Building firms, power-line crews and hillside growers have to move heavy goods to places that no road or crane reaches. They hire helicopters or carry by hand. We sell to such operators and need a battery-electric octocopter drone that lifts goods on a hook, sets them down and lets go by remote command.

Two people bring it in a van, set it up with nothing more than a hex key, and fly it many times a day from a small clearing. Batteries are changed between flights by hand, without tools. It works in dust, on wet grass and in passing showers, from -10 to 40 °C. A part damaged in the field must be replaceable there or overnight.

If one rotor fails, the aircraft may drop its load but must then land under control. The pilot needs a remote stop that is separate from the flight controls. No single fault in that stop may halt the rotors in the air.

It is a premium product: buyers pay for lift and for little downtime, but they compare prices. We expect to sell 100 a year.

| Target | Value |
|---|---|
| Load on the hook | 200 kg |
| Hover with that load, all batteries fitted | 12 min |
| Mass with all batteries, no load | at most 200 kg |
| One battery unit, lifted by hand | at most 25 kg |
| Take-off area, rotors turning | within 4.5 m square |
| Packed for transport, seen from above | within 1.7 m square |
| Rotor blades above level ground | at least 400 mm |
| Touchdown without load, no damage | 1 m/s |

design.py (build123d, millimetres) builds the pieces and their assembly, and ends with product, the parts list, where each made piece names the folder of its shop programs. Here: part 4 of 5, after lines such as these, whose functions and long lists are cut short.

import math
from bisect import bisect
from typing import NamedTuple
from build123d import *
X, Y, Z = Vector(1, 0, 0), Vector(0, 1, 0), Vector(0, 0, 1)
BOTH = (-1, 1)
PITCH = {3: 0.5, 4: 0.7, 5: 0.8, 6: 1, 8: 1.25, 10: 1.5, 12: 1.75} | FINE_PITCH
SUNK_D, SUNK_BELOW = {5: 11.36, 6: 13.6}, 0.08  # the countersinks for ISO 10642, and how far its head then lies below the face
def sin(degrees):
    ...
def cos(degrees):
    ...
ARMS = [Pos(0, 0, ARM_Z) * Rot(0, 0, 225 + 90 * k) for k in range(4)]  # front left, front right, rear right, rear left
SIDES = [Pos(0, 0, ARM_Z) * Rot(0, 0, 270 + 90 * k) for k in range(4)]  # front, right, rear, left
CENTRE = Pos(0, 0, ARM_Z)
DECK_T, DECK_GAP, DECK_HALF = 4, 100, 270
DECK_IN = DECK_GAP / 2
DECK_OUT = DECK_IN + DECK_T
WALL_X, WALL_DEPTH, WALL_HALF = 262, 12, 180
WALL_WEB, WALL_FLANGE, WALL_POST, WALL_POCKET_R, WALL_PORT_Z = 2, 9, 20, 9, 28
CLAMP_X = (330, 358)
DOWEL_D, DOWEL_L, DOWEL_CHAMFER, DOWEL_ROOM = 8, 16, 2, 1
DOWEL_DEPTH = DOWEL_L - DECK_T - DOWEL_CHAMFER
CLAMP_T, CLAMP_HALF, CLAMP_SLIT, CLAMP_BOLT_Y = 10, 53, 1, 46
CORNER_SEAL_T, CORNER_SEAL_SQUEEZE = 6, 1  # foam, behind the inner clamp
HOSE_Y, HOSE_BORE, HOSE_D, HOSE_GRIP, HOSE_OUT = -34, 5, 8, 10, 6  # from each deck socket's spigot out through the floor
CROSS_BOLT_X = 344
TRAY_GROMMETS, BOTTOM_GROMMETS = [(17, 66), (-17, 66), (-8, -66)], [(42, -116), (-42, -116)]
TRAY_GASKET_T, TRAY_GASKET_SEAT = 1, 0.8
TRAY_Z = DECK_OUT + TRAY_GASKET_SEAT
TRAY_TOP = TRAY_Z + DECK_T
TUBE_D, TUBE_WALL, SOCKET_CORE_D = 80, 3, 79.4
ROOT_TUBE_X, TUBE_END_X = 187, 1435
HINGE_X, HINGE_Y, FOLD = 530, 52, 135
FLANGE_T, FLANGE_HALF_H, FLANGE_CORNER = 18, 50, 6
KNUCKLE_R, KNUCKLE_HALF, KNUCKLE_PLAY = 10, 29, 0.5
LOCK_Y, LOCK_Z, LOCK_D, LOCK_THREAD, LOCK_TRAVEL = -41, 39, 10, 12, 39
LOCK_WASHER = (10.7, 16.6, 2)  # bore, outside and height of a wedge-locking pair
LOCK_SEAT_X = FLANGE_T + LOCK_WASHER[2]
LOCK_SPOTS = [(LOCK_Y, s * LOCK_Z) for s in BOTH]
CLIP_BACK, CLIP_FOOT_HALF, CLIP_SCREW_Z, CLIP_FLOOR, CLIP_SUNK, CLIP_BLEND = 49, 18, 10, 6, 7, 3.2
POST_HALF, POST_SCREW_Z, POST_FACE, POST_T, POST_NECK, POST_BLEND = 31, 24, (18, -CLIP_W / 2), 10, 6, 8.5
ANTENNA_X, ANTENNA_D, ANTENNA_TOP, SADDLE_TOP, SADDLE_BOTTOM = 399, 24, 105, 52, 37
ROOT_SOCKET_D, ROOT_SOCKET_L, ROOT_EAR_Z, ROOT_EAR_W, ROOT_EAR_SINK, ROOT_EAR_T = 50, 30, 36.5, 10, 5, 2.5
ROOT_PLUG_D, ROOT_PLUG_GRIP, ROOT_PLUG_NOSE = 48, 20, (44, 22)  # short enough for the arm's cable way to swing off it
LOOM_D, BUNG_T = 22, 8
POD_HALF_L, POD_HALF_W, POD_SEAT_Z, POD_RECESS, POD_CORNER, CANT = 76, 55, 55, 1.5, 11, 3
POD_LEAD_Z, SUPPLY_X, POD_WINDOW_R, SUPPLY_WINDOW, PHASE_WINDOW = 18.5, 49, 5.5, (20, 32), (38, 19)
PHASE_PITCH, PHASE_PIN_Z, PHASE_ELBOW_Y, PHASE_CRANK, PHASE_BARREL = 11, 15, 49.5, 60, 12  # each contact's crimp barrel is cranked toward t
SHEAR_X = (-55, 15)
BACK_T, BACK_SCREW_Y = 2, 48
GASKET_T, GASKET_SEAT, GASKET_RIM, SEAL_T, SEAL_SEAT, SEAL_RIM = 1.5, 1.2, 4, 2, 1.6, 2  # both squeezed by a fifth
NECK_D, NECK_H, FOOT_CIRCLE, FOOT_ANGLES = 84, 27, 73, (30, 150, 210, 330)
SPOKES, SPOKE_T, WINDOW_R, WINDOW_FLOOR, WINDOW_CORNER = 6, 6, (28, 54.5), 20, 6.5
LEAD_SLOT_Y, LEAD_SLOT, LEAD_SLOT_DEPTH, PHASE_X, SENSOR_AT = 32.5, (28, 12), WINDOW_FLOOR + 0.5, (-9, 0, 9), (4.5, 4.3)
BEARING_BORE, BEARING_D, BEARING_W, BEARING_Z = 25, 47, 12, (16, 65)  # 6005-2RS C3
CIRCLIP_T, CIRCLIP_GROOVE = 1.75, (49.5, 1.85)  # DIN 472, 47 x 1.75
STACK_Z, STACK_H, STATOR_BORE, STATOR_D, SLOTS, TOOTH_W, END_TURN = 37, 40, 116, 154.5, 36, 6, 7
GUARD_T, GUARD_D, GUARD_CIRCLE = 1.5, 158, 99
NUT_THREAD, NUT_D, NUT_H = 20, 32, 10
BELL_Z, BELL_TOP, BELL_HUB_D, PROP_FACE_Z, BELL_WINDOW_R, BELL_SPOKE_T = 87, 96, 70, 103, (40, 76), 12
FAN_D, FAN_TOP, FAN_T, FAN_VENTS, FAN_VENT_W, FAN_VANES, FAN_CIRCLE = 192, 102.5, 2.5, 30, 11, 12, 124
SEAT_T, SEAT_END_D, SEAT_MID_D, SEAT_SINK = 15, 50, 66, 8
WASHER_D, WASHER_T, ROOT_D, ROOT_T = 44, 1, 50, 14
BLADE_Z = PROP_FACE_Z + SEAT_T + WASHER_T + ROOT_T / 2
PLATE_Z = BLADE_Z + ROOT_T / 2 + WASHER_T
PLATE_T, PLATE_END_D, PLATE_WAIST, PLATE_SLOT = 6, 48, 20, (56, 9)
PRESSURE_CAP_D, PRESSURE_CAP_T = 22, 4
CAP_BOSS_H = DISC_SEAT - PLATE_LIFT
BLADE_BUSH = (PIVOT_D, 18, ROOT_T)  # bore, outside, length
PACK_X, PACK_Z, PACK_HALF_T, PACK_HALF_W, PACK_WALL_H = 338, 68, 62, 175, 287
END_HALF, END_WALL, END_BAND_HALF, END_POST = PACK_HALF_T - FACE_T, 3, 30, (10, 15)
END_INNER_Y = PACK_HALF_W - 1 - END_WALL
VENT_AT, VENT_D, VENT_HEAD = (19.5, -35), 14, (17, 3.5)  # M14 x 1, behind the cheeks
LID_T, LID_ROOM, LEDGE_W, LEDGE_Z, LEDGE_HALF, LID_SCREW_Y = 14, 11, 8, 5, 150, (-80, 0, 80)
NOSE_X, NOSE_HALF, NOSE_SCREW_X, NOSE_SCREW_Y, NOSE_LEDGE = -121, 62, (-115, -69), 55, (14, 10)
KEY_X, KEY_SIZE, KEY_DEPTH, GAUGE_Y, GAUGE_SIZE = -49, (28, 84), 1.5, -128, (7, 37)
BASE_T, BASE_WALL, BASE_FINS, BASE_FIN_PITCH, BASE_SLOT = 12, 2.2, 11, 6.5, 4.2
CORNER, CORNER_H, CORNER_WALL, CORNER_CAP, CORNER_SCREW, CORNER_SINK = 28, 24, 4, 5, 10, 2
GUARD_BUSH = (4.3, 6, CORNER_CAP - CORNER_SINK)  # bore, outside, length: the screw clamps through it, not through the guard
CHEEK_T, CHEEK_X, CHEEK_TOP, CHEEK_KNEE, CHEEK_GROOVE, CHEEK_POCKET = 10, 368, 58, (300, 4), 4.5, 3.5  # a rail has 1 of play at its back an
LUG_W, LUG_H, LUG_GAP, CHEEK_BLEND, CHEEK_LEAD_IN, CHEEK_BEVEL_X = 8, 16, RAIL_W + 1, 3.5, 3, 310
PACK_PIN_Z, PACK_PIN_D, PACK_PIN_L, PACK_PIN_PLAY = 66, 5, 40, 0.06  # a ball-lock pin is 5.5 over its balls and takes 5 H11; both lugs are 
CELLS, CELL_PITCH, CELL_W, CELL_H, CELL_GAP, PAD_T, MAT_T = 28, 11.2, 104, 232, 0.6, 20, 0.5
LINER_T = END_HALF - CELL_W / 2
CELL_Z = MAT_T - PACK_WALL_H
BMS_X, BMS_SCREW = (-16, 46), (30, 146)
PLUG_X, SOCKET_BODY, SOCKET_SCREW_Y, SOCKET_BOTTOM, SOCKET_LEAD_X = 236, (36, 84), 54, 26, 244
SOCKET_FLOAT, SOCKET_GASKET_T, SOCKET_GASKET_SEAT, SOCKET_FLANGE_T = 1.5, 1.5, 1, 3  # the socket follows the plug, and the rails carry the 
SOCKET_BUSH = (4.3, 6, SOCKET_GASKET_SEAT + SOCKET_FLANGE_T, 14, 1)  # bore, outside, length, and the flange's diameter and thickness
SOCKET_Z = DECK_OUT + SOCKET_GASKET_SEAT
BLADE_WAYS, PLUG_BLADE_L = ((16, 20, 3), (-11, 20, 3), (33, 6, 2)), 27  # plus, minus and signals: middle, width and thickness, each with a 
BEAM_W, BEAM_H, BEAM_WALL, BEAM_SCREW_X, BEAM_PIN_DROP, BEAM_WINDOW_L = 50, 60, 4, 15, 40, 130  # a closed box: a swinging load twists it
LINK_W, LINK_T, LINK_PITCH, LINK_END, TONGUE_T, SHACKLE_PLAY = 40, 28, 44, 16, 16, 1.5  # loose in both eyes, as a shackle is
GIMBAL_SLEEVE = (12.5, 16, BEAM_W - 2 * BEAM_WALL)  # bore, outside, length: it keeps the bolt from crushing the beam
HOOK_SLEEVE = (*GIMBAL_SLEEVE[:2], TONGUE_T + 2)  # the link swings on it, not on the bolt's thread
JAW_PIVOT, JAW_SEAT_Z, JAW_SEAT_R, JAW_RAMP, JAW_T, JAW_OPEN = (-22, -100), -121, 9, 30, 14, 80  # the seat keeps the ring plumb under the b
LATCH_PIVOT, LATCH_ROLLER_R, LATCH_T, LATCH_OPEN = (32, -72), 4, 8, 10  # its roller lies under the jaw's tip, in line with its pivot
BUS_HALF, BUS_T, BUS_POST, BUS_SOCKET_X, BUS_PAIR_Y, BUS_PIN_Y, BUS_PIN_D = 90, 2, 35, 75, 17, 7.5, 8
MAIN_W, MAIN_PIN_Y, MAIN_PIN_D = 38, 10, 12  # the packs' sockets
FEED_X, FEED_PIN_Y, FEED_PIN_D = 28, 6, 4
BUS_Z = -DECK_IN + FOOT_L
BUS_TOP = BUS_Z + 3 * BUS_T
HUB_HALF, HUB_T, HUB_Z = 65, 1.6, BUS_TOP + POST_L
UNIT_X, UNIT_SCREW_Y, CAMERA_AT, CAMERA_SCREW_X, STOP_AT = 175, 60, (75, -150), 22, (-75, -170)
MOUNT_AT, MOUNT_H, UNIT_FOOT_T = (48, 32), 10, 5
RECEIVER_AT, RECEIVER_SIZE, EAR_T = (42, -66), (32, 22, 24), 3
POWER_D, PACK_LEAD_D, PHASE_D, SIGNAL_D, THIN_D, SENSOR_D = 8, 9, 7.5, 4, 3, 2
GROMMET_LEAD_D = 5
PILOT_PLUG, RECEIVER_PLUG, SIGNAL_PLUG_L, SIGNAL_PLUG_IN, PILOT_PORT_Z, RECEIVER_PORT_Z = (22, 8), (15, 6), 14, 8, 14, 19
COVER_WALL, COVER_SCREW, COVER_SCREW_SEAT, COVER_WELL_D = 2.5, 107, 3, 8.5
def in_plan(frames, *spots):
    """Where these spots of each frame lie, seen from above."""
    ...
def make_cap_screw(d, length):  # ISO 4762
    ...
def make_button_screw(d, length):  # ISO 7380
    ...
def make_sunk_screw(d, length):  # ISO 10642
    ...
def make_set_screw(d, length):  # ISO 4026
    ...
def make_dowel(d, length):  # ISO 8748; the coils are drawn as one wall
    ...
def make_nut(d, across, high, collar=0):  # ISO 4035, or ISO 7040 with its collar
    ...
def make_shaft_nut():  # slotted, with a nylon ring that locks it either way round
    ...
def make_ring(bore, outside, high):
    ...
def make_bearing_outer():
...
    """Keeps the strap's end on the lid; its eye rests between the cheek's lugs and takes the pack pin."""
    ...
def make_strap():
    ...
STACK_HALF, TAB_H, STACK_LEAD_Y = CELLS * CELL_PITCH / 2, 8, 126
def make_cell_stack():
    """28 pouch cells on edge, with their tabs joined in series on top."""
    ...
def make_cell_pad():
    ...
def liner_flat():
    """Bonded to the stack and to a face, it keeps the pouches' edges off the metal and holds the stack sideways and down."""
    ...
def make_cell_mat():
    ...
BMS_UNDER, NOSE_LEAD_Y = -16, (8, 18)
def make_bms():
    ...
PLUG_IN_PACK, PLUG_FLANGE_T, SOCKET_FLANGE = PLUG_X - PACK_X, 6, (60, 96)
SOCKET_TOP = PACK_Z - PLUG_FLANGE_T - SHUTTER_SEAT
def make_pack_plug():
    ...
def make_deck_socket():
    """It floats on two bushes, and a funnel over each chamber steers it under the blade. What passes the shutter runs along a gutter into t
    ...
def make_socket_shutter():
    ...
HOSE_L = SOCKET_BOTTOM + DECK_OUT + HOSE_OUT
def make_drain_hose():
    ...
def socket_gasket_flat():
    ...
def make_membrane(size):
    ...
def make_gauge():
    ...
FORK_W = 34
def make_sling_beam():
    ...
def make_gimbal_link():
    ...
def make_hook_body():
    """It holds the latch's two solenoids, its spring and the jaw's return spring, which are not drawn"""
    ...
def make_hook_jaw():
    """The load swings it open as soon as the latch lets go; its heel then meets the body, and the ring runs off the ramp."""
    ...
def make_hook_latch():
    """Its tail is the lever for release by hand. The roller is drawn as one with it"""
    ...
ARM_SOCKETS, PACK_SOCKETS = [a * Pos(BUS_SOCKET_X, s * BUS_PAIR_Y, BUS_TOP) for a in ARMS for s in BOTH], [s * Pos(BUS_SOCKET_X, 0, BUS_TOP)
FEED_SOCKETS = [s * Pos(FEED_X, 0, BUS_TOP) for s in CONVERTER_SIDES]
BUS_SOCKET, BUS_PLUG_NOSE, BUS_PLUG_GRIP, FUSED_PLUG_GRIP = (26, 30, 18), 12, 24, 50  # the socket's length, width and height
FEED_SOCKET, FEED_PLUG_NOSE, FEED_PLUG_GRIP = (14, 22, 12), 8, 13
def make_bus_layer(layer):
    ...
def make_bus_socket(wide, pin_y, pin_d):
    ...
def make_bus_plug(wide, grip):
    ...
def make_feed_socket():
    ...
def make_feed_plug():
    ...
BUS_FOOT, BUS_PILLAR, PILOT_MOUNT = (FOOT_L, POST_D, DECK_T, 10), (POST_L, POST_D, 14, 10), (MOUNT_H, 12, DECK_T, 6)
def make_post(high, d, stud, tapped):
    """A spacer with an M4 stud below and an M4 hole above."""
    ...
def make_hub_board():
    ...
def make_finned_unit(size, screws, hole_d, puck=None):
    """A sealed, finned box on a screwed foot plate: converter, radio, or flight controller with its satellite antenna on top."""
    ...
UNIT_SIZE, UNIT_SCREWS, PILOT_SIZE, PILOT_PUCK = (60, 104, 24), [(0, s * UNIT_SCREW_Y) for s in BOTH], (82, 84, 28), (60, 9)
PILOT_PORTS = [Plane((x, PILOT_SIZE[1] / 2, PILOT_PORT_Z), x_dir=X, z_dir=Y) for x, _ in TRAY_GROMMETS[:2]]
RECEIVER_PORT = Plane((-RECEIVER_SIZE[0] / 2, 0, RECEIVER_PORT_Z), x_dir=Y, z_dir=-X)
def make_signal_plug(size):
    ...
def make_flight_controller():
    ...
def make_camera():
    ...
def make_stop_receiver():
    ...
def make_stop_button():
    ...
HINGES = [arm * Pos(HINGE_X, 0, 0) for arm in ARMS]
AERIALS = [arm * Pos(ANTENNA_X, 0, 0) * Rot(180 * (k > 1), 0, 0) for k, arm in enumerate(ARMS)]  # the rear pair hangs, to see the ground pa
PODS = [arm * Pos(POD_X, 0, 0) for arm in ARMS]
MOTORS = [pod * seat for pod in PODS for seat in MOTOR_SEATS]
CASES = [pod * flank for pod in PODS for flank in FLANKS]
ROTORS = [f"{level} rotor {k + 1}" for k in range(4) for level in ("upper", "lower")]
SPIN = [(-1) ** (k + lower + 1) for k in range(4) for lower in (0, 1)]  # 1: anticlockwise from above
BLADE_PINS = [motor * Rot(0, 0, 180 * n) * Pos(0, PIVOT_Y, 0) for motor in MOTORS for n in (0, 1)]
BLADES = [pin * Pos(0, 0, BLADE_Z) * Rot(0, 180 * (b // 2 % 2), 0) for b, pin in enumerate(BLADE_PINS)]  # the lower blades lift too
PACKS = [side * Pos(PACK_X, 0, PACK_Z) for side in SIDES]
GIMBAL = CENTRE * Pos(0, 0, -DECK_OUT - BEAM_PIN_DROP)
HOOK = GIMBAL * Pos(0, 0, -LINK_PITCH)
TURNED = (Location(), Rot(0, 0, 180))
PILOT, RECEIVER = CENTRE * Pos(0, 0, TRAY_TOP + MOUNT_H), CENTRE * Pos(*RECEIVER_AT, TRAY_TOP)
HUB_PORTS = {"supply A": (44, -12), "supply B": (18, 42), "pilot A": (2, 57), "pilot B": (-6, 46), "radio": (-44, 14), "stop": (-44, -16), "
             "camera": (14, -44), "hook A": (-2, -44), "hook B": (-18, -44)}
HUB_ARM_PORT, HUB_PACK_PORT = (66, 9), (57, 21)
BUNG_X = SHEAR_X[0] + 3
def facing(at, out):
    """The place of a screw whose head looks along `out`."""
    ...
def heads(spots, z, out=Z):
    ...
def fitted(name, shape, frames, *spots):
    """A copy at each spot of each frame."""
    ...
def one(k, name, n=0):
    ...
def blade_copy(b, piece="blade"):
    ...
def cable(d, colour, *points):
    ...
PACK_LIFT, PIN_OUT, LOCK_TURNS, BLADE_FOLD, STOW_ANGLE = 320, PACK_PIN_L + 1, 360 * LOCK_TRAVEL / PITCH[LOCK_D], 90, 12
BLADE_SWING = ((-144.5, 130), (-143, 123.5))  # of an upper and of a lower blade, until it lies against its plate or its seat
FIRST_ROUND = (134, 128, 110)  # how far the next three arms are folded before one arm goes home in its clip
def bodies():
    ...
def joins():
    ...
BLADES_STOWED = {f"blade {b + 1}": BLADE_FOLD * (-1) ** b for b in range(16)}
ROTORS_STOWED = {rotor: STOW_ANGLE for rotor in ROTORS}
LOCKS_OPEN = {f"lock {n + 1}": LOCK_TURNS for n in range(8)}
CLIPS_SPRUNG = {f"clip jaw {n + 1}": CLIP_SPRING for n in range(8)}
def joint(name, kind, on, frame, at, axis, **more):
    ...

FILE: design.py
def joints():
    found = []
    for k in range(4):
        arm, others = f"arm {k + 1}", {f"fold {(k + n + 1) % 4 + 1}": angle for n, angle in enumerate(FIRST_ROUND)}
        found += [joint(f"fold {k + 1}", "hinge", "frame", HINGES[k], (0, HINGE_Y, 0), Z, moves=arm, range=[0, FOLD],
                        after=LOCKS_OPEN | BLADES_STOWED | ROTORS_STOWED | CLIPS_SPRUNG | others, holds_by=[one(k, "Lock screw"), one(k, "Root sleeve")]),
                  joint(f"pack {k + 1}", "slide", "frame", PACKS[k], (0, 0, 0), Z, range=[0, PACK_LIFT], comes_out=True, holds_by="hand", after={f"pin {2 * k + n}": PIN_OUT for n in (1, 2)})]
        for n, s in enumerate(BOTH):
            found += [joint(f"lock {2 * k + n + 1}", "screw", "frame", HINGES[k], (0, *LOCK_SPOTS[n]), X, pitch=PITCH[LOCK_D], range=[0, LOCK_TURNS], comes_out=True),
                      joint(f"pin {2 * k + n + 1}", "slide", "frame", SIDES[k], (PACK_X, s * (WALL_HALF + CHEEK_T / 2), PACK_PIN_Z), X, range=[0, PIN_OUT], comes_out=True)]
    for m, rotor in enumerate(ROTORS):
        found += [joint(rotor, "hinge", f"arm {m // 2 + 1}", MOTORS[m], (0, 0, STACK_Z), Z * (-1) ** m)]
        found += [joint(f"blade {b + 1}", "hinge", rotor, BLADES[b], (0, 0, 0), Z, range=sorted(-SPIN[m] * (-1) ** m * end for end in BLADE_SWING[m % 2]),
                        holds_by=[one(m, "Friction washer", 2 * (b % 2) + 1), blade_copy(b)]) for b in (2 * m, 2 * m + 1)]
    return found + [joint("gimbal", "hinge", "frame", GIMBAL, (0, 0, 0), X, slack=True),
                    joint("hook", "hinge", "gimbal", HOOK, (0, 0, 0), Y, slack=True),
                    joint("latch", "hinge", "hook", HOOK, (LATCH_PIVOT[0], 0, LATCH_PIVOT[1]), -Y, range=[0, LATCH_OPEN]),
                    joint("jaw", "hinge", "hook", HOOK, (JAW_PIVOT[0], 0, JAW_PIVOT[1]), Y, range=[0, JAW_OPEN], after={"latch": LATCH_OPEN}, holds_by=["Hook jaw-1", "Hook latch-1"])]


# ======== Cables
SLACK_X, SLACK_R, SLACK_TURNS = (650, 1270), 24, 3  # the loom's heat-set spiral has 147 mm to give and takes it back; a full fold draws out 122
PHASE_BEND_R = 38  # from their barrels the phase leads run straight on, then turn up through the slot


def arm_loom(k):
    """The six leads of an arm in one sleeve, from the root plug through the liner to the bung."""
    arm, (start, end), spiral = f"arm {k + 1}", SLACK_X, []
    for n in range(4 * SLACK_TURNS + 1):
        out = Vector(0, -sin(90 * n), cos(90 * n)) * SLACK_R
        spiral.append((arm, ARMS[k], out + X * (start + (end - start) * n / (4 * SLACK_TURNS)), X * (end - start) + X.cross(out) * math.tau * SLACK_TURNS))
    return cable(LOOM_D, "black", ("frame", HINGES[k], (ROOT_PLUG_GRIP, 0, 0), X), (arm, HINGES[k], (40, 0, 0), X), *spiral,
                 *[(arm, PODS[k], (x, 0, 0), X) for x in (BUNG_X, BUNG_X + BUNG_T)])


def arm_cables(m):
    """Supply pair and signal lead from the centre to the root socket and from the loom to a controller; its phase leads and the thermistor's lead."""
    k, side = m // 2, LEAD_SIDE[m % 2]
    frame, arm, pod, motor, found = ARMS[k], f"arm {m // 2 + 1}", PODS[k], MOTORS[m], []
    plug_x, (port_x, port_y) = BUS_SOCKET_X + BUS_SOCKET[0] / 2 + FUSED_PLUG_GRIP, HUB_ARM_PORT
    supply_y = POD_HALF_W - LEAD_SOCKETS["Supply socket"][2]

    def both_ends(d, colour, y, z, *start):
        bend = supply_y - y
        return [cable(d, colour, *start, *[("frame", frame, (x, side * y, z), X) for x in (ROOT_TUBE_X, HINGE_X - ROOT_SOCKET_L)]),
                cable(d, colour, (arm, pod, (BUNG_X + BUNG_T, side * y * 0.4, z * 0.45), X), (arm, pod, (SUPPLY_X - bend, side * y, z), X), (arm, pod, (SUPPLY_X, side * supply_y, z), side * Y))]

    def to_winding(d, colour, pin_x, along, outward, high):
        x, y, mouth = along * (-1) ** m, side * (LEAD_SLOT_Y + outward), PHASE_MOUTH + X * pin_x + X.cross(PHASE_WAY) * outward
        run = (mouth.Y + POD_HALF_W - LEAD_SLOT_Y - outward - PHASE_BEND_R * (1 - sin(PHASE_CRANK))) / cos(PHASE_CRANK)
        return cable(d, colour, *[(arm, CASES[m], p, PHASE_WAY) for p in (mouth, mouth + PHASE_WAY * run + X * (along - pin_x) / 2)],
                     (arm, motor, (x, y, -SEAL_SEAT), Z), (arm, motor, (x, y, 8), Z), *[(arm, motor, (x, side * r, NECK_H + high), side * Y) for r in (SPOKE_FOOT_R + 2.5, YOKE_R)])
    for pole, colour in ((1, "red"), (-1, "black")):
        found += both_ends(POWER_D, colour, 13, pole * SUPPLY_Z, ("frame", frame, (plug_x, side * BUS_PAIR_Y + pole * BUS_PIN_Y, BUS_TOP + 9), X))
    found += both_ends(SIGNAL_D, "grey", 21, 0, ("frame", frame, (port_x, side * port_y, HUB_Z + HUB_T), Z), ("frame", frame, (port_x + 22, side * port_y, HUB_Z + 24), X))
    return found + [*[to_winding(PHASE_D, "black", pin_x, x, 0, 4) for pin_x, x in zip(PHASE_PINS, PHASE_X)], to_winding(SENSOR_D, "grey", SENSOR_PIN[0], -SENSOR_AT[0], SENSOR_AT[1], 1.5)]


def to_hub(port, *before, d=SIGNAL_D):
    """A signal lead that comes down into this socket of the hub board."""
    x, y = port
    reach = Vector(x, y).normalized()
    return cable(d, "grey", *before, ("frame", CENTRE, (x + 24 * reach.X, y + 24 * reach.Y, HUB_Z + 30), -reach), ("frame", CENTRE, (x, y, HUB_Z + HUB_T), -Z))


def pack_cables(k):
    pack, frame, side = f"pack {k + 1}", PACKS[k], SIDES[k]
    cells, plug_x = CELL_Z + CELL_H, BUS_SOCKET_X + BUS_SOCKET[0] / 2 + BUS_PLUG_GRIP

    def straight(d, colour, a, b):
        return cable(d, colour, *[(pack, frame, p, Vector(b) - Vector(a)) for p in (a, b)])

    def bow(y, low):
        """From under the deck socket down and inward, over the converter."""
        return ("frame", side, (SOCKET_LEAD_X, y, SOCKET_BOTTOM), -Z), ("frame", side, (SOCKET_LEAD_X - SOCKET_BOTTOM + low, y, low), -X)
    found = [straight(SIGNAL_D, "grey", (25, 0, cells + TAB_H), (25, 0, BMS_UNDER)), straight(SIGNAL_D, "grey", (BMS_X[0], 25, 5), (PLUG_IN_PACK + 8, 25, 5)),
             straight(2, "grey", (PACK_HALF_T - LEDGE_W, GAUGE_Y, LEDGE_Z + 2.5), (BMS_X[1], GAUGE_Y, LEDGE_Z + 2.5)),
             cable(2, "grey", (pack, frame, (KEY_X, 0, LID_T - KEY_DEPTH), -Z), (pack, frame, (KEY_X + 9, 0, 3), X), (pack, frame, (BMS_X[0], 0, 3), X)),
             to_hub(in_plan([side], HUB_PACK_PORT)[0], *bow(BLADE_WAYS[2][0], -10))]
    for pole, colour in ((1, "red"), (-1, "black")):
        for n, y in enumerate(NOSE_LEAD_Y):  # two leads a pole
            x = -n * (PACK_LEAD_D + 1)
            found += [straight(PACK_LEAD_D, colour, (x, pole * STACK_LEAD_Y, cells), (x, pole * STACK_LEAD_Y, BMS_UNDER)),
                      straight(PACK_LEAD_D, colour, (BMS_X[0], pole * y, 5), (PLUG_IN_PACK + 8, pole * y, 5)),
                      cable(PACK_LEAD_D, colour, *bow(pole * y, -20), ("frame", side, (plug_x, pole * (n + 0.5) * (PACK_LEAD_D + 0.5), BUS_TOP + 9), -X))]
    return found


def centre_cables():
    def at(p, direction):
        return "frame", CENTRE, p, direction
    unit, floor, feed_z, plug_out = UNIT_X - UNIT_SIZE[0] / 2, 12 - DECK_IN, BUS_TOP + FEED_SOCKET[2] + 9, SIGNAL_PLUG_L - SIGNAL_PLUG_IN
    found = [cable(THIN_D, colour, *[("frame", side, (x, y + 3 * s, z), X) for x, y, z in ((FEED_X + FEED_SOCKET[0] / 2, 0, feed_z), (BUS_HALF, 26, feed_z), (unit, 26, floor))])
             for side in CONVERTER_SIDES for colour, s in (("red", 1), ("black", -1))]
    found += [to_hub(HUB_PORTS[name], ("frame", side, (unit, -42, floor), -X), ("frame", side, (unit - 24, -42, floor + 26), Z))
              for name, side in zip(("supply A", "supply B", "radio"), (*CONVERTER_SIDES, RADIO_SIDE))]
    found += [to_hub(HUB_PORTS["stop"], at((*STOP_AT, 28 - DECK_OUT), Z), at((-70, -120, 40), Y)), to_hub(HUB_PORTS["camera"], at((*CAMERA_AT, -DECK_OUT), Z), at((*CAMERA_AT, -30), Z))]
    found += [to_hub(HUB_PORTS[name], ("hook", HOOK, (s * 42, 0, -46), s * X), ("frame", HOOK, (s * 85, -60, -65), -Y), at((*grommet, -DECK_OUT - 20), Z), at((*grommet, 0), Z), d=GROMMET_LEAD_D)
              for name, s, grommet in zip(("hook A", "hook B"), (1, -1), BOTTOM_GROMMETS)]
    plugs = [*[PILOT * port.location for port in PILOT_PORTS], RECEIVER * RECEIVER_PORT.location]
    found += [cable(GROMMET_LEAD_D, "grey", ("frame", plug, (0, 0, plug_out), Z), *[at((*grommet, z), -Z) for z in (TRAY_TOP + 2, TRAY_Z)], at((*HUB_PORTS[name], HUB_Z + HUB_T), -Z))
              for name, plug, grommet in zip(("pilot A", "pilot B", "receiver"), plugs, TRAY_GROMMETS)]
    for k, (arm, aerial) in enumerate(zip(ARMS, AERIALS)):  # coax along the floor of each root tube; the right-hand pair passes under the bus
        s = BOTH[k // 2]
        ends = [at((x, 12 * s, floor), -X) for x in (BUS_POST, -unit)] if k in (1, 2) else [at((-unit, 28 * s, floor), -X)]
        found.append(cable(THIN_D, "black", ("frame", aerial, (0, 0, SADDLE_TOP - 9), -Z), ("frame", aerial, (0, 0, TUBE_D / 2 - TUBE_WALL - 1), -Z),
                           *[("frame", arm, (x, 7, z), -X) for x, z in ((CROSS_BOLT_X, -22), (ROOT_TUBE_X, -22), (unit, floor))], *ends))
    return found


# ======== Pieces
BLACK, SILVER, POWDER, STEEL = "#2b2b2d anodised", "#d4d5d7 anodised", "#2b2b2d paint", "stainless steel"
MADE = {  # material, finish
    "Top deck": ("aluminium 6061-T6", SILVER), "Bottom deck": ("aluminium 6061-T6", SILVER), "Side wall": ("aluminium 6061-T6", BLACK),
    "Left cheek": ("aluminium 6061-T6", BLACK), "Right cheek": ("aluminium 6061-T6", BLACK), "Clamp saddle": ("aluminium 6061-T6", BLACK),
    "Clamp cap": ("aluminium 6061-T6", BLACK), "Red cover": ("PA12", "#d81e20 paint"),
    "Gear loop": ("alloy steel 42CrMo4", POWDER), "Leg": ("alloy steel 42CrMo4", POWDER), "Gear spigot": ("aluminium 6061-T6", "aluminium"),
    "Coupling": ("aluminium 6061-T6", BLACK), "Leg socket": ("aluminium 6061-T6", BLACK), "Sling beam": ("aluminium 6061-T6", BLACK), "Gimbal link": ("aluminium 7075-T6", BLACK),
    "Plus plate": ("copper", POWDER), "Minus plate": ("copper", POWDER), "Bus insulator": ("phenolic laminate", "#7a4a22 plastic"), "Hub board": ("FR4", "green plastic"),
    "Root sleeve": ("aluminium 7075-T6", BLACK), "Arm sleeve": ("aluminium 7075-T6", BLACK), "Hinge pin": ("alloy steel 42CrMo4", "blackened steel"),
    "Lock screw": ("alloy steel 42CrMo4", "blackened steel"), "Clip post": ("aluminium 6061-T6", BLACK), "Arm clip": ("PA6-GF30", "#2b2b2d plastic"), "Antenna saddle": ("aluminium 6061-T6", BLACK),
    "Pod housing": ("aluminium 6061-T6", BLACK), "Back plate": ("aluminium 5052-H32", BLACK), "End cap": ("aluminium 6061-T6", BLACK),
    "Controller case": ("aluminium 6063-T6", BLACK), "Controller gasket": ("rubber EPDM", "black rubber"),
    "Motor base": ("aluminium 6061-T6", BLACK), "Lead guard": ("aluminium 5052-H32", BLACK), "Motor shaft": ("alloy steel 42CrMo4", "blackened steel"), "Bearing spacer": ("aluminium 6061-T6", "aluminium"),
    "Drum": ("mild steel S235", POWDER), "Bell": ("aluminium 6061-T6", BLACK), "Fan cover": ("PA6-GF30", "#2b2b2d plastic"),
    "Blade seat": ("aluminium 7075-T6", BLACK), "Blade plate": ("aluminium 7075-T6", BLACK), "Pivot pin": ("alloy steel 42CrMo4", "blackened steel"),
    "Pressure cap": ("aluminium 7075-T6", BLACK), "Friction washer": ("acetal (POM)", "black plastic"),
    # At 2,150 rpm a blade pulls 10 kN: 40 MPa under its bush and 70 at the edge of its eye, of the 400 that its laminate bears. Blades are paired by static moment.
    "Clockwise blade": ("bakelite", "#6e7073 paint"), "Anticlockwise blade": ("bakelite", "#6e7073 paint"),
    "Pack face": ("aluminium 6063-T6", SILVER), "Pack end": ("aluminium 6063-T6", SILVER), "Pack base": ("aluminium 6063-T6", SILVER), "Pack lid": ("aluminium 6061-T6", SILVER),
    "Pack rail": ("acetal (POM)", "#2b2b2d plastic"), "Corner guard": ("TPU", "#2b2b2d plastic"), "Hanger": ("aluminium 6061-T6", BLACK), "Cell pad": ("foam", "grey foam"),
    "Cell mat": ("silicone", "grey rubber"), "Gimbal sleeve": ("stainless steel 303", STEEL), "Root block": ("aluminium 6061-T6", BLACK),
    "Pilot tray": ("aluminium 6061-T6", SILVER), "Lead seal": ("rubber EPDM", "black rubber"), "Tray gasket": ("rubber EPDM", "black rubber"),
    "Loom bung": ("rubber EPDM", "black rubber"), "Corner seal": ("foam", "black foam"), "Socket gasket": ("foam", "black foam"), "Cell liner": ("foam", "grey foam"),
    "Key rail": ("acetal (POM)", "#2b2b2d plastic"), "Hook sleeve": ("stainless steel 303", STEEL), "Leg bush": ("rubber CR", "black rubber"),
    "Drain hose": ("silicone", "grey rubber"), "Clockwise core": ("foam", "grey foam"), "Anticlockwise core": ("foam", "grey foam")}  # the blades' cores are rigid PMI foam

# Dark screws are zinc-flake coated, and all that have no lock nut are set with thread locker; the rivets are blind ones, drawn solid
STANDARD = {
    "ISO4762 M4x25": ["Case screw"], "ISO4762 M5x16": ["Cheek screw", "Coupling screw", "Beam screw"], "ISO4762 M5x12": ["Post screw"], "ISO4762 M5x70": ["Clamp bolt"],
    "ISO4762 M6x14": ["Block floor screw"], "ISO4762 M6x20": ["Leg foot screw"], "ISO4762 M6x35": ["Motor screw"],
    "ISO4762 M6x60": ["Leg socket screw"], "ISO10642 M5x14": ["Block screw"], "ISO4762 M8x20": ["Pivot screw"], "ISO4762 M8x30": ["Seat screw"],
    "ISO4762 M12x70": ["Gimbal bolt"], "ISO4762 M12x55": ["Hook bolt"], "ISO7380 M3x6": ["Guard screw"], "ISO7380 M3x10": ["Lid screw"], "ISO7380 M3x12": ["Fan screw"],
    "ISO7380 M4x8": ["Back screw", "Unit screw", "Camera screw", "Receiver screw", "Cover screw"], "ISO7380 M3x8": ["Root socket screw"],
    "ISO10642 M5x20": ["Bell screw"], "ISO4026 M3x4": ["Blanking screw"], "ISO4026 M4x4": ["Large blanking screw"],
    "ISO7380 M4x10": ["Cap screw", "Face screw", "Management screw", "Hub screw", "Pilot screw", "Tray screw", "Socket screw"], "ISO7380 M4x16": ["Plug screw"], "ISO7380 M4x25": ["Corner screw"],
    "ISO7380 M5x12": ["Deck screw", "Floor screw", "Saddle screw"], "ISO7380 M5x20": ["Hanger screw"], "ISO4762 M5x120": ["Cross bolt"],
    "ISO7380 M4x12": ["Clip screw"], "ISO10642 M6x20": ["Shear screw"], "ISO7040 M5": ["Cross nut"], "ISO7040 M12": ["Gimbal nut"],
    "ISO4035 M16x1": ["Button nut"], "DIN6799 8": ["Hinge clip"], "RIVET 4x6": ["Root rivet", "Arm rivet"],
    "BEARING 6005": ["Bearing outer ring", "Bearing inner ring"]}
BRIGHT = ("Block screw", "Blanking screw", "Large blanking screw", "Cross bolt", "Root rivet", "Arm rivet", "Bearing outer ring", "Bearing inner ring")


def thread(male, d, start, end, pitch=None):
    return {"male": male, "d": d, "pitch": pitch or PITCH[d], "from": list(start), "to": list(end)}


def post_threads(high, _, stud, tapped):
    return thread(True, 4, (0, 0, 0), (0, 0, -stud)), thread(False, 4, (0, 0, high), (0, 0, high - tapped))


def unit(name, finish, material, grams, *threads):
    return {"bought": name, "finish": finish, "material": material, "grams": grams} | ({"threads": list(threads)} if threads else {})


TUBE = "roll-wrapped carbon fibre tube 80 x 74, ground, with glass plies at its ends"
CARBON, STATOR = "#1f2022 plastic", "wound stator of a frameless outrunner motor 154 x 40, 36 slots, 32 rpm/V, 120 V 10 kW, with thermistor"
RELEASE = "electric cargo release hook 300 kg with roller latch, two release solenoids 12 V 30 W, hand lever, return springs and two latch switches"
DECK_SOCKET = "floating keyed blade socket 150 V 500 A, 1000 A for 3 s, with signal contacts, self-closing EPDM shutter and drain spigot"
UNIT_THREADS = [thread(False, 4, (*p, 0), (*p, UNIT_FOOT_T)) for p in UNIT_SCREWS]
BOUGHT = {
    "Arm tube": unit(TUBE, CARBON, "carbon fibre", 1000),
    "Front root tube": unit(TUBE, CARBON, "carbon fibre", 365),
    "Rear root tube": unit(TUBE, CARBON, "carbon fibre", 365),
    "Block dowel": unit("coiled spring pin ISO 8748 8 x 16, heavy duty", STEEL, "stainless steel 420", 4.5),
    "Lock washer": unit("wedge-locking washer pair M10, 10.7 x 16.6 x 2", "zinc steel", "steel", 2),
    "Hinge bush": unit("flanged bronze bush 10 x 12 x 16", "bronze", "phosphor bronze", 6),
    "Stator core": unit(STATOR, "dark grey steel", "electrical steel M270-35A", 1480), "Winding": unit(STATOR, "copper", "copper", 760),
    "Magnet ring": unit("magnet rotor of a frameless outrunner motor 163 x 42, 32 poles N45SH", "chrome", "steel", 450),
    "Shaft nut": unit("self-locking slotted shaft nut GUK M20 x 1", "zinc steel", "steel", 32, thread(False, NUT_THREAD, (0, 0, 0), (0, 0, NUT_H), 1)),
    "Bearing circlip": unit("internal circlip DIN 472 47 x 1.75", STEEL, "stainless spring steel 301", 7) | {"flexible": True},
    "Wave spring": unit("wave spring washer for a 47 mm bearing, 3 high when free, 150 N at 2", STEEL, "stainless spring steel 301", 2) | {"flexible": True},
    "Disc spring": unit("disc spring DIN 2093 C 35.5 x 18.3 x 0.9", "blackened steel", "spring steel", 5) | {"flexible": True},
    "Blade bush": unit("plain bronze bush 14 x 18 x 14", "bronze", "phosphor bronze", 12),
    "Speed controller": unit("brushless speed controller module 36 to 130 V, 130 A from the supply and 200 A a phase, both 300 A for 3 s, isolated PWM and CAN, thermistor input", "green plastic", "FR4", 420),
    "Phase socket": unit("keyed panel socket 150 V with three cranked crimp contacts 200 A, 300 A for 3 s, and a sensor pair", "black plastic", "PA6-GF30 V0", 36),
    "Supply socket": unit("keyed panel socket 150 V with two contacts 200 A, 300 A for 3 s, and five signal pins", "black plastic", "PA6-GF30 V0", 28),
    "Root socket": unit("sealed keyed panel socket 150 V with four contacts 200 A, 300 A for 3 s, and ten signal pins", "black plastic", "PA6-GF30 V0", 85),
    "Root plug": unit("sealed keyed latching cable plug 150 V with four contacts 200 A, 300 A for 3 s, ten signal pins and cable clamp", "black plastic", "PA6-GF30 V0", 80),
    "Way liner": unit("nylon snap bush 64 x 16", "black plastic", "PA6", 6) | {"flexible": True},
    "Cell stack": unit("lithium pouch cell stack 28S 103.6 V 29 Ah, 500 A, 1000 A for 3 s, with thermistors", "#b9bcc2 plastic", "aluminium", 14200),
    "Management unit": unit("battery management and protection unit 28S 500 A, 1000 A for 3 s, with fuse, pre-charge, solid-state switch and isolated CAN", "#27508c plastic", "FR4", 570),
    "Pack plug": unit("keyed blade plug 150 V 500 A, 1000 A for 3 s, with signal blade and M4 brass inserts", "#d4d5d7 plastic", "PA6-GF30 V0", 150, *[thread(False, 4, (*p, 0), (*p, -PLUG_FLANGE_T)) for p in NOSE_SPOTS]),
    "Deck socket": unit(DECK_SOCKET, "#b4b5b8 plastic", "PA6-GF30 V0", 165), "Socket shutter": unit(DECK_SOCKET, "grey rubber", "rubber EPDM", 10),
    "Socket bush": unit("flanged spacer bush 4.3 x 6 x 4", STEEL, "stainless steel 304", 1.5),
    "Burst vent": unit("breathing burst vent M14 x 1, opens at 0.2 bar", "black plastic", "PA6-GF30 V0", 2, thread(True, VENT_D, (0, 0, 0), (0, 0, -END_WALL - 2))),
    "Power key": unit("membrane key panel 27 x 83", "#bfc0c3 plastic", "PET", 3), "Charge gauge": unit("sealed LED charge gauge 5 V", "black plastic", "PC", 3),
    "Strap": unit("steel-cored strap handle 346 x 22 with slotted ends", "#c4c5c8 plastic", "PVC", 70),
    "Corner bush": unit("spacer bush 4.3 x 6 x 3", STEEL, "stainless steel 304", 0.3),
    "Pack pin": unit("ball-lock pin 5 x 35 with L-handle", BLACK, "stainless steel 304", 16),
    "Main socket": unit("keyed two-pole bus socket 150 V 500 A, 1000 A for 3 s, with knurled press-fit pins", "#e0a020 plastic", "brass", 45),
    "Bus plug": unit("keyed, latching two-pole cable plug 150 V 500 A, 1000 A for 3 s, for two 25 mm2 leads a pole", "#e0a020 plastic", "PA6 V0", 45),
    "Bus socket": unit("keyed two-pole bus socket 150 V 300 A with knurled press-fit pins", "#e0a020 plastic", "brass", 26),
    "Fused plug": unit("keyed, latching two-pole cable plug 300 A with a slow 160 A 150 V DC fuse link that bears 240 A for a minute", "#e0a020 plastic", "PA6 V0", 65),
    "Feed socket": unit("keyed two-pole bus socket 150 V 30 A with knurled press-fit pins", "#e0a020 plastic", "brass", 5),
    "Feed plug": unit("keyed, latching two-pole cable plug with a 3.15 A 150 V DC fuse link", "#e0a020 plastic", "PA6 V0", 7),
    "Bus foot": unit("all-nylon spacer M4 16 x 25, short stud", "white plastic", "PA6-GF30 V0", 7, *post_threads(*BUS_FOOT)),
    "Bus post": unit("all-nylon spacer M4 16 x 30, long stud", "white plastic", "PA6-GF30 V0", 8, *post_threads(*BUS_PILLAR)),
    "Pilot mount": unit("vibration mount M4 12 x 10", "black plastic", "steel", 4, *post_threads(*PILOT_MOUNT)),
    "Flight controller": unit("dual flight controller 12 V 8 W with two supply and signal sockets, triple IMU, barometer, compass, RTK receiver and its antenna", "aluminium", "aluminium", 310),
    "Pilot plug": unit("keyed, latching 20-way signal plug", "white plastic", "PA6 V0", 3), "Receiver plug": unit("keyed, latching 5-way signal plug", "white plastic", "PA6 V0", 1),
    "Converter": unit("isolated, fused DC converter 60 to 130 V in, 12 V 10 A out", "aluminium", "aluminium", 260, *UNIT_THREADS),
    "Radio": unit("data and video link radio 12 V 12 W with four aerial sockets", BLACK, "aluminium", 210, *UNIT_THREADS),
    "Camera": unit("downward 4K camera 12 V 3 W", "black plastic", "aluminium", 55),
    "Stop receiver": unit("coded remote stop receiver 868 MHz 12 V 1 W with two channels, each coded to a sender of its own, two relay contacts and inner aerial", "black plastic", "ABS", 28),
    "Stop button": unit("latching stop button 16 mm, two normally open contacts, 24 V 3 A", "red plastic", "PA6", 25, thread(True, 16, (0, 0, 0), (0, 0, 16), 1)),
    "Antenna": unit("link aerial 2.4 GHz 24 x 53", "#2b2b2d plastic", "ASA", 22, thread(True, 10, (0, 0, 0), (0, 0, -9))),
    "Grommet": unit("split rubber grommet 25 x 4 for a 5 mm lead", "black rubber", "rubber EPDM", 3),
    "Hook body": unit(RELEASE, "#c8641e paint", "aluminium", 720), "Hook jaw": unit(RELEASE, STEEL, "stainless steel 304", 160), "Hook latch": unit(RELEASE, STEEL, "stainless steel 304", 45)}


def pieces():
    found = {name: {"folder": name.lower().replace(" ", "_"), "material": material, "finish": finish} for name, (material, finish) in MADE.items()}
    found["Lock screw"]["threads"] = [thread(True, LOCK_D, (0, 0, LOCK_TIP + LOCK_THREAD), (0, 0, LOCK_TIP))]
    found["Root sleeve"]["threads"] = [thread(False, LOCK_D, p, Vector(p) - X * FLANGE_T) for p in ROOT_LOCK_HOLES.at]
    found["Arm sleeve"]["threads"] = [thread(False, LOCK_D, p, (FLANGE_T, *p[1:])) for p in ARM_LOCK_HOLES[1].at]
    return found | BOUGHT | {name: {"bought": size, "finish": STEEL if name in BRIGHT else "blackened steel"} for size, names in STANDARD.items() for name in names}


if __name__ == "__main__":
    UP, DOWN = Location(), Rot(180, 0, 0)
    rivets = {w: [facing(p, -h.way) for h in rivet_holes(w) for p in h.at] for w in BOTH}
    corners = [flip * Pos(a * PACK_HALF_T, b * PACK_HALF_W, z) * Rot(0, 0, turn) for flip, z in ((UP, LID_T), (DOWN, PACK_WALL_H + BASE_T))
               for a, b, turn in ((1, 1, 0), (-1, 1, 90), (-1, -1, 180), (1, -1, 270))]
    cap_face = Plane((POD_HALF_L, 0, 0), x_dir=Y, z_dir=X).location
    m4x8, m4x10, m5x12, m5x16, m6x35 = make_button_screw(4, 8), make_button_screw(4, 10), make_button_screw(5, 12), make_cap_screw(5, 16), make_cap_screw(6, 35)
    assembly = Compound(children=[
        *fitted("Bottom deck", make_bottom_deck(), [CENTRE], Pos(0, 0, -DECK_OUT)),  # Bottom deck
        *fitted("Top deck", make_top_deck(), [CENTRE], Pos(0, 0, DECK_IN)),  # Top deck
        *fitted("Side wall", make_side_wall(), SIDES, Pos(WALL_X, 0, 0)),  # Side wall
        *fitted("Deck screw", m5x12, SIDES, *heads(WALL_SPOTS, DECK_OUT)),  # Deck screw
        *fitted("Floor screw", m5x12, SIDES, *heads(WALL_SPOTS, -DECK_OUT, -Z)),  # Floor screw
        *fitted("Left cheek", make_cheek(-1), SIDES, Pos(0, -WALL_HALF, 0)),  # Left cheek
        *fitted("Right cheek", make_cheek(1), SIDES, Pos(0, WALL_HALF, 0)),  # Right cheek
        *fitted("Cheek screw", m5x16, SIDES, *[facing((WALL_X, s * (WALL_HALF + CHEEK_T - 5.5), t * WALL_PORT_Z), s * Y) for s in BOTH for t in BOTH]),  # Cheek screw
        *fitted("Pack pin", make_pack_pin(), SIDES, *[Plane((LUG_X[1] + LUG_W / 2, s * (WALL_HALF + CHEEK_T / 2), PACK_PIN_Z), -Z, X).location for s in BOTH]),  # Pack pin
        *fitted("Root block", make_root_block(), ARMS),  # Root block
        *fitted("Block screw", make_sunk_screw(5, 14), ARMS, *heads(BLOCK_TOP_SPOTS, DECK_OUT - SUNK_BELOW)),  # Block screw
        *fitted("Block dowel", make_dowel(DOWEL_D, DOWEL_L), ARMS, *[dowel for s in BOTH for dowel in heads(DOWEL_SPOTS[s], s * (DECK_IN - DOWEL_DEPTH), s * Z)]),  # Block dowel
        *fitted("Block floor screw", make_cap_screw(6, 14), ARMS, *heads(BLOCK_SPOTS[:2], -DECK_OUT, -Z)),  # Block floor screw
        *fitted("Clamp saddle", make_tube_clamp("saddle"), ARMS, *[Pos(x, 0, 0) * DOWN for x in CLAMP_X]),  # Clamp saddle
        *fitted("Saddle screw", m5x12, ARMS, *heads(CLAMP_SPOTS[:-1], -DECK_OUT, -Z)),  # Saddle screw
        *fitted("Clamp cap", make_tube_clamp("cap"), ARMS, *[Pos(x, 0, 0) for x in CLAMP_X]),  # Clamp cap
        *fitted("Clamp bolt", make_cap_screw(5, 70), ARMS, *heads(CLAMP_SPOTS[:-1], DECK_OUT)),  # Clamp bolt
        *fitted("Cross bolt", make_cap_screw(5, 120), ARMS, *heads(CLAMP_SPOTS[-1:], DECK_OUT)),  # Cross bolt
        *fitted("Cross nut", make_nut(5, 8, 4.7, 1.5), ARMS, *heads(CLAMP_SPOTS[-1:], -DECK_OUT, -Z)),  # Cross nut
        *fitted("Corner seal", make_sheet_piece(corner_seal_flat(), CORNER_SEAL_T), ARMS, Plane((CLAMP_X[0] - CLAMP_T / 2, 0, 0), Y, -X).location),  # Corner seal
        *fitted("Blanking screw", make_set_screw(3, DECK_T), [CENTRE], *heads(SPARE_SPOTS[3], DECK_OUT)),  # Blanking screw
        *fitted("Large blanking screw", make_set_screw(4, DECK_T), [CENTRE], *heads(SPARE_SPOTS[4], DECK_OUT)),  # Large blanking screw
        *fitted("Red cover", make_red_cover(), [CENTRE], Pos(0, 0, DECK_OUT)),  # Red cover
        *fitted("Cover screw", m4x8, [CENTRE], *heads(COVER_SPOTS, DECK_OUT + COVER_SCREW_SEAT)),  # Cover screw
        *fitted("Socket gasket", make_sheet_piece(socket_gasket_flat(), SOCKET_GASKET_T), SIDES, Pos(PLUG_X, 0, DECK_OUT)),  # Socket gasket
        *fitted("Deck socket", make_deck_socket(), SIDES, Pos(PLUG_X, 0, SOCKET_Z)),  # Deck socket
        *fitted("Socket shutter", make_socket_shutter(), SIDES, Pos(PLUG_X, 0, SOCKET_TOP)),  # Socket shutter
        *fitted("Drain hose", make_drain_hose(), SIDES, Pos(PLUG_X, HOSE_Y, SOCKET_BOTTOM - HOSE_L)),  # Drain hose
        *fitted("Socket bush", make_flanged_bush(*SOCKET_BUSH), SIDES, *heads(SOCKET_SPOTS, DECK_OUT)),  # Socket bush
        *fitted("Socket screw", m4x10, SIDES, *heads(SOCKET_SPOTS, DECK_OUT + SOCKET_BUSH[2] + SOCKET_BUSH[4])),  # Socket screw

        *fitted("Gear loop", make_gear_loop(), GEARS, LOOP_PLANE.location),  # Gear loop
        *fitted("Leg", make_leg(), LEGS),  # Leg
        *fitted("Gear spigot", make_spigot(), LEGS),  # Gear spigot
        *fitted("Coupling", make_coupling(), COUPLINGS),  # Coupling
        *fitted("Coupling screw", m5x16, COUPLINGS, *[facing(p, -Y) for p in COUPLING_SPOTS]),  # Coupling screw
        *fitted("Leg socket", make_leg_socket(), LEG_SOCKETS),  # Leg socket
        *fitted("Leg bush", make_leg_bush(), LEG_SOCKETS, *[facing(seat.at[0], seat.way) for seat in LEG_BUSH_SEATS]),  # Leg bush
        *fitted("Leg socket screw", make_cap_screw(6, 60), LEG_SOCKETS, *[facing(p, -Z) for p in LEG_SOCKET_HOLES["body"].at]),  # Leg socket screw
        *fitted("Leg foot screw", make_cap_screw(6, 20), LEG_SOCKETS, *[facing(p, -Z) for p in LEG_SOCKET_HOLES["foot"].at]),  # Leg foot screw

        *fitted("Sling beam", make_sling_beam(), [CENTRE], Pos(0, 0, -DECK_OUT)),  # Sling beam
        *fitted("Beam screw", m5x16, [CENTRE], *heads(BEAM_SPOTS, -DECK_OUT - BEAM_WALL, -Z)),  # Beam screw
        *fitted("Gimbal link", make_gimbal_link(), [GIMBAL]),  # Gimbal link
        *fitted("Gimbal sleeve", make_ring(*GIMBAL_SLEEVE), [GIMBAL], facing((BEAM_WALL - BEAM_W / 2, 0, 0), X)),  # Gimbal sleeve
        *fitted("Gimbal bolt", make_cap_screw(12, 70), [GIMBAL], facing((BEAM_W / 2, 0, 0), X)),  # Gimbal bolt
        *fitted("Hook sleeve", make_ring(*HOOK_SLEEVE), [HOOK], facing((0, -HOOK_SLEEVE[2] / 2, 0), Y)),  # Hook sleeve
        *fitted("Hook bolt", make_cap_screw(12, 55), [HOOK], facing((0, FORK_W / 2, 0), Y)),  # Hook bolt
        *fitted("Gimbal nut", make_nut(12, 18, 10.8, 3.6), [GIMBAL], facing((-BEAM_W / 2, 0, 0), -X), facing((0, -FORK_W / 2, -LINK_PITCH), -Y)),  # Gimbal nut
        *fitted("Hook body", make_hook_body(), [HOOK]),  # Hook body
        *fitted("Hook jaw", make_hook_jaw(), [HOOK]),  # Hook jaw
        *fitted("Hook latch", make_hook_latch(), [HOOK]),  # Hook latch

        *fitted("Bus foot", make_post(*BUS_FOOT), [CENTRE], *heads(BUS_SPOTS, -DECK_IN)),  # Bus foot
        *fitted("Bus post", make_post(*BUS_PILLAR), [CENTRE], *heads(BUS_SPOTS, BUS_TOP)),  # Bus post
        *fitted("Minus plate", make_bus_layer("minus"), [CENTRE], Pos(0, 0, BUS_Z)),  # Minus plate
        *fitted("Bus insulator", make_bus_layer("insulator"), [CENTRE], Pos(0, 0, BUS_Z + BUS_T)),  # Bus insulator
        *fitted("Plus plate", make_bus_layer("plus"), [CENTRE], Pos(0, 0, BUS_Z + 2 * BUS_T)),  # Plus plate
        *fitted("Bus socket", make_bus_socket(BUS_SOCKET[1], BUS_PIN_Y, BUS_PIN_D), ARM_SOCKETS),  # Bus socket
        *fitted("Fused plug", make_bus_plug(BUS_SOCKET[1], FUSED_PLUG_GRIP), ARM_SOCKETS),  # Fused plug
        *fitted("Main socket", make_bus_socket(MAIN_W, MAIN_PIN_Y, MAIN_PIN_D), PACK_SOCKETS),  # Main socket
        *fitted("Bus plug", make_bus_plug(MAIN_W, BUS_PLUG_GRIP), PACK_SOCKETS),  # Bus plug
        *fitted("Feed socket", make_feed_socket(), FEED_SOCKETS),  # Feed socket
        *fitted("Feed plug", make_feed_plug(), FEED_SOCKETS),  # Feed plug
        *fitted("Hub board", make_hub_board(), [CENTRE], Pos(0, 0, HUB_Z)),  # Hub board
        *fitted("Hub screw", m4x10, [CENTRE], *heads(BUS_SPOTS, HUB_Z + HUB_T)),  # Hub screw
        *fitted("Converter", make_finned_unit(UNIT_SIZE, UNIT_SCREWS, 4), CONVERTER_SIDES, Pos(UNIT_X, 0, -DECK_IN)),  # Converter
        *fitted("Radio", make_finned_unit(UNIT_SIZE, UNIT_SCREWS, 4), [RADIO_SIDE], Pos(UNIT_X, 0, -DECK_IN)),  # Radio
        *fitted("Unit screw", m4x8, [CENTRE], *heads(UNIT_SPOTS, -DECK_OUT, -Z)),  # Unit screw
        *fitted("Camera", make_camera(), [CENTRE], Pos(*CAMERA_AT, -DECK_OUT)),  # Camera
        *fitted("Camera screw", m4x8, [CENTRE], *heads(CAMERA_SPOTS, -DECK_OUT - EAR_T, -Z)),  # Camera screw
        *fitted("Stop button", make_stop_button(), [CENTRE], Pos(*STOP_AT, -DECK_OUT)),  # Stop button
        *fitted("Button nut", make_nut(16, 24, 8), [CENTRE], Pos(*STOP_AT, -DECK_IN)),  # Button nut
        *fitted("Grommet", make_grommet(), [CENTRE], *heads(BOTTOM_GROMMETS, -DECK_OUT), *heads(TRAY_GROMMETS, TRAY_Z)),  # Grommet
        *fitted("Tray gasket", make_sheet_piece(tray_gasket_flat(), TRAY_GASKET_T), [CENTRE], Pos(0, 0, DECK_OUT)),  # Tray gasket
        *fitted("Pilot tray", make_pilot_tray(), [CENTRE], Pos(0, 0, TRAY_Z)),  # Pilot tray
        *fitted("Tray screw", m4x10, [CENTRE], *heads(TRAY_SPOTS, TRAY_TOP)),  # Tray screw
        *fitted("Stop receiver", make_stop_receiver(), [RECEIVER]),  # Stop receiver
        *fitted("Receiver plug", make_signal_plug(RECEIVER_PLUG), [RECEIVER], RECEIVER_PORT.location),  # Receiver plug
        *fitted("Receiver screw", m4x8, [CENTRE], *heads(RECEIVER_SPOTS, TRAY_TOP + EAR_T)),  # Receiver screw
        *fitted("Pilot mount", make_post(*PILOT_MOUNT), [CENTRE], *heads(MOUNT_SPOTS, TRAY_TOP)),  # Pilot mount
        *fitted("Flight controller", make_flight_controller(), [PILOT]),  # Flight controller
        *fitted("Pilot plug", make_signal_plug(PILOT_PLUG), [PILOT], *[port.location for port in PILOT_PORTS]),  # Pilot plug
        *fitted("Pilot screw", m4x10, [CENTRE], *heads(MOUNT_SPOTS, TRAY_TOP + MOUNT_H + UNIT_FOOT_T)),  # Pilot screw

        *fitted("Front root tube", make_root_tube(1), HINGES[:2]),  # Front root tube
        *fitted("Rear root tube", make_root_tube(-1), HINGES[2:]),  # Rear root tube
        *fitted("Antenna saddle", make_antenna_saddle(), AERIALS),  # Antenna saddle
        *fitted("Antenna", make_antenna(), AERIALS, Pos(0, 0, SADDLE_TOP)),  # Antenna
        *fitted("Root sleeve", make_sleeve(-1), HINGES),  # Root sleeve
        *fitted("Root rivet", make_rivet(), HINGES, *rivets[-1]),  # Root rivet
        *fitted("Root socket", make_root_socket(), HINGES),  # Root socket
        *fitted("Root socket screw", make_button_screw(3, 8), HINGES, *[facing(Vector(p) + X * ROOT_EAR_T, X) for p in ROOT_EAR_TAPS.at]),  # Root socket screw
        *fitted("Root plug", make_root_plug(), HINGES),  # Root plug
        *fitted("Clip post", make_clip_post(), ARMS, POST_PLACE),  # Clip post
        *fitted("Post screw", make_cap_screw(5, 12), ARMS, *[POST_PLACE * facing((0, -5, s * POST_SCREW_Z), -Y) for s in BOTH]),  # Post screw
        *fitted("Arm clip", make_arm_clip(), ARMS, CLIP),  # Arm clip
        *fitted("Clip screw", make_button_screw(4, 12), ARMS, *[CLIP * facing(Vector(p) - X * CLIP_SUNK, X) for p in CLIP_SPOTS]),  # Clip screw
        *fitted("Hinge pin", make_hinge_pin(), HINGES, Pos(0, HINGE_Y, FLANGE_HALF_H)),  # Hinge pin
        *fitted("Hinge clip", make_e_clip(), HINGES, Pos(0, HINGE_Y, FLANGE_HALF_H + PIN_GROOVE_Z + 0.025) * Rot(0, 0, -90)),  # Hinge clip
        *fitted("Hinge bush", make_bush(), HINGES, *[facing((0, HINGE_Y, s * KNUCKLE_HALF), s * Z) for s in BOTH]),  # Hinge bush
        *fitted("Arm sleeve", make_sleeve(1), HINGES),  # Arm sleeve
        *fitted("Way liner", make_way_liner(), HINGES, facing((0, 0, 0), X)),  # Way liner
        *fitted("Arm rivet", make_rivet(), HINGES, *rivets[1]),  # Arm rivet
        *fitted("Lock washer", make_ring(*LOCK_WASHER), HINGES, *[facing((FLANGE_T, *p), X) for p in LOCK_SPOTS]),  # Lock washer
        *fitted("Lock screw", make_lock_screw(), HINGES, *[facing((LOCK_SEAT_X, *p), X) for p in LOCK_SPOTS]),  # Lock screw
        *fitted("Arm tube", make_arm_tube(), HINGES),  # Arm tube
        *fitted("Loom bung", make_sheet_piece(bung_flat(), BUNG_T), PODS, facing((BUNG_X, 0, 0), X)),  # Loom bung

        *fitted("Pod housing", make_pod_housing(), PODS),  # Pod housing
        *fitted("Shear screw", make_sunk_screw(6, 20), PODS, *[facing((x, s * (POD_HALF_W - SUNK_BELOW), 0), s * Y) for s in BOTH for x in SHEAR_X]),  # Shear screw
        *fitted("Back plate", make_back_plate(), PODS, Pos(-2 * POD_HALF_L - BACK_T, 0, 0) * cap_face),  # Back plate
        *fitted("Back screw", m4x8, PODS, *[facing(Vector(p) - X * BACK_T, -X) for p in POD_BACK_HOLES.at]),  # Back screw
        *fitted("End cap", make_end_cap(), PODS, cap_face),  # End cap
        *fitted("Cap screw", m4x10, PODS, *[cap_face * Pos(p) for p in CAP_HOLES.at]),  # Cap screw

        *fitted("Controller gasket", make_gasket(), CASES, Pos(0, GASKET_T, 0) * Rot(90, 0, 0)),  # Controller gasket
        *fitted("Phase socket", make_phase_socket(), CASES),  # Phase socket
        *fitted("Supply socket", make_lead_socket("Supply socket"), CASES),  # Supply socket
        *fitted("Controller case", make_controller_case(), CASES),  # Controller case
        *fitted("Speed controller", make_controller(), CASES),  # Speed controller
        *fitted("Case screw", make_cap_screw(4, 25), CASES, *[facing(p, Y) for p in CASE_HOLES[0].at]),  # Case screw

        *fitted("Lead seal", make_lead_seal(), [motor * Rot(0, 0, 90 - 90 * LEAD_SIDE[m % 2]) for m, motor in enumerate(MOTORS)], Pos(0, LEAD_SLOT_Y, -SEAL_SEAT)),  # Lead seal
        *fitted("Motor base", make_motor_base(), MOTORS),  # Motor base
        *fitted("Motor screw", m6x35, MOTORS, *heads(FOOT_SPOTS, WINDOW_FLOOR)),  # Motor screw
        *fitted("Lead guard", make_lead_guard(), MOTORS, Pos(0, 0, NECK_H - GUARD_T)),  # Lead guard
        *fitted("Guard screw", make_button_screw(3, 6), MOTORS, *heads(GUARD_SPOTS, NECK_H - GUARD_T, -Z)),  # Guard screw
        *fitted("Stator core", make_stator_core(), MOTORS),  # Stator core
        *fitted("Winding", make_winding(), MOTORS),  # Winding
        *fitted("Bearing outer ring", make_bearing_outer(), MOTORS, *[Pos(0, 0, z) for z in BEARING_Z]),  # Bearing outer ring
        *fitted("Bearing inner ring", make_bearing_inner(), MOTORS, *[Pos(0, 0, z) for z in BEARING_Z]),  # Bearing inner ring
        *fitted("Bearing circlip", make_circlip(), MOTORS, Pos(0, 0, BEARING_Z[0] - CIRCLIP_T)),  # Bearing circlip
        *fitted("Wave spring", make_wave_spring(), MOTORS, Pos(0, 0, LAND_Z[1])),  # Wave spring
        *fitted("Bearing spacer", make_spacer(), MOTORS, Pos(0, 0, BEARING_Z[0] + BEARING_W)),  # Bearing spacer
        *fitted("Motor shaft", make_shaft(), MOTORS),  # Motor shaft
        *fitted("Shaft nut", make_shaft_nut(), MOTORS, Pos(0, 0, BEARING_Z[0] - NUT_H)),  # Shaft nut
        *fitted("Drum", make_drum(), MOTORS),  # Drum
        *fitted("Magnet ring", make_magnets(), MOTORS),  # Magnet ring
        *fitted("Bell", make_bell(), MOTORS),  # Bell
        *fitted("Bell screw", make_sunk_screw(5, 20), MOTORS, *heads(BELL_SPOTS, PROP_FACE_Z - SUNK_BELOW)),  # Bell screw
        *fitted("Fan cover", make_fan_cover(), MOTORS),  # Fan cover
        *fitted("Fan screw", make_button_screw(3, 12), MOTORS, *heads(FAN_SPOTS, FAN_TOP)),  # Fan screw

        *fitted("Blade seat", make_blade_seat(), MOTORS, Pos(0, 0, PROP_FACE_Z)),  # Blade seat
        *fitted("Seat screw", make_cap_screw(8, 30), MOTORS, *heads(PROP_SPOTS, PROP_FACE_Z + SEAT_T - SEAT_SINK)),  # Seat screw
        *fitted("Pivot pin", make_pivot_pin(), MOTORS, *heads(PIVOTS, PROP_FACE_Z)),  # Pivot pin
        *fitted("Friction washer", make_friction_washer(), MOTORS, *[Pos(*p, z) for p in PIVOTS for z in (PROP_FACE_Z + SEAT_T, PLATE_Z - WASHER_T)]),  # Friction washer
        *fitted("Blade plate", make_blade_plate(), MOTORS, Pos(0, 0, PLATE_Z)),  # Blade plate
        *fitted("Disc spring", make_disc_spring(), MOTORS, *heads(PIVOTS, PLATE_Z + PLATE_T)),  # Disc spring
        *fitted("Pressure cap", make_pressure_cap(), MOTORS, *heads(PIVOTS, PROP_FACE_Z + PIVOT_TOP + CAP_BOSS_H)),  # Pressure cap
        *fitted("Pivot screw", make_cap_screw(8, 20), MOTORS, *heads(PIVOTS, PROP_FACE_Z + PIVOT_TOP + CAP_BOSS_H + PRESSURE_CAP_T)),  # Pivot screw
        *fitted("Blade bush", make_ring(*BLADE_BUSH), BLADE_PINS, Pos(0, 0, BLADE_Z - ROOT_T / 2)),  # Blade bush
        *fitted("Clockwise blade", make_blade(-1), [place for b, place in enumerate(BLADES) if SPIN[b // 2] < 0]),  # Clockwise blade
        *fitted("Anticlockwise blade", make_blade(1), [place for b, place in enumerate(BLADES) if SPIN[b // 2] > 0]),  # Anticlockwise blade
        *fitted("Clockwise core", make_blade_core(-1), [place for b, place in enumerate(BLADES) if SPIN[b // 2] < 0]),  # Clockwise core
        *fitted("Anticlockwise core", make_blade_core(1), [place for b, place in enumerate(BLADES) if SPIN[b // 2] > 0]),  # Anticlockwise core

        *fitted("Pack base", make_pack_base(), PACKS, Pos(0, 0, -PACK_WALL_H)),  # Pack base
        *fitted("Pack face", make_pack_face(), PACKS, *TURNED),  # Pack face
        *fitted("Pack end", make_pack_end(), PACKS, *TURNED),  # Pack end
        *fitted("Pack rail", make_rail(1), PACKS),  # Pack rail
        *fitted("Key rail", make_rail(-1), PACKS, TURNED[1]),  # Key rail
        *fitted("Burst vent", make_burst_vent(), PACKS, *[turn * facing(VENT_HOLE.at[0], Y) for turn in TURNED]),  # Burst vent
        *fitted("Face screw", m4x10, PACKS, *[turn * facing(p, X) for turn in TURNED for p in FACE_SPOTS]),  # Face screw
        *fitted("Pack lid", make_pack_lid(), PACKS),  # Pack lid
        *fitted("Lid screw", make_button_screw(3, 10), PACKS, *heads(LID_TOP_HOLES[2].at, LEDGE_Z)),  # Lid screw
        *fitted("Corner guard", make_corner_guard(), PACKS, *corners),  # Corner guard
        *fitted("Corner bush", make_ring(*GUARD_BUSH), PACKS, *[c * Pos(-CORNER_SCREW, -CORNER_SCREW, 0) for c in corners]),  # Corner bush
        *fitted("Corner screw", make_button_screw(4, 25), PACKS, *[c * Pos(-CORNER_SCREW, -CORNER_SCREW, CORNER_CAP - CORNER_SINK) for c in corners]),  # Corner screw
        *fitted("Strap", make_strap(), PACKS, Pos(0, 0, LID_T)),  # Strap
        *fitted("Hanger", make_hanger(), PACKS, *TURNED),  # Hanger
        *fitted("Hanger screw", make_button_screw(5, 20), PACKS, *heads(LID_TOP_HOLES[3].at, HANGER_TOP)),  # Hanger screw
        *fitted("Cell mat", make_cell_mat(), PACKS, Pos(0, 0, -PACK_WALL_H)),  # Cell mat
        *fitted("Cell stack", make_cell_stack(), PACKS, Pos(0, 0, CELL_Z)),  # Cell stack
        *fitted("Cell pad", make_cell_pad(), PACKS, *[turn * Pos(0, END_INNER_Y, CELL_Z + CELL_H / 2) * Rot(90, 0, 0) for turn in TURNED]),  # Cell pad
        *fitted("Cell liner", make_sheet_piece(liner_flat(), LINER_T), PACKS, *[turn * Plane((CELL_W / 2, 0, CELL_Z + CELL_H / 2), Y, X).location for turn in TURNED]),  # Cell liner
        *fitted("Management unit", make_bms(), PACKS),  # Management unit
        *fitted("Management screw", m4x10, PACKS, *heads(BMS_SPOTS, -3, -Z)),  # Management screw
        *fitted("Pack plug", make_pack_plug(), PACKS),  # Pack plug
        *fitted("Plug screw", make_button_screw(4, 16), PACKS, *heads(NOSE_SPOTS, NOSE_LEDGE[1])),  # Plug screw
        *fitted("Power key", make_membrane(KEY_SIZE), PACKS, Pos(KEY_X, 0, LID_T - KEY_DEPTH)),  # Power key
        *fitted("Charge gauge", make_gauge(), PACKS, Pos(PACK_HALF_T - LEDGE_W, GAUGE_Y, LEDGE_Z)),  # Charge gauge
    ])

    product = {
        "name": "Heavy-lift coaxial octocopter, 200 kg",
        "yearly": 100,
        "pieces": pieces(),
        "bodies": bodies(),
        "joins": joins(),
        "joints": joints(),
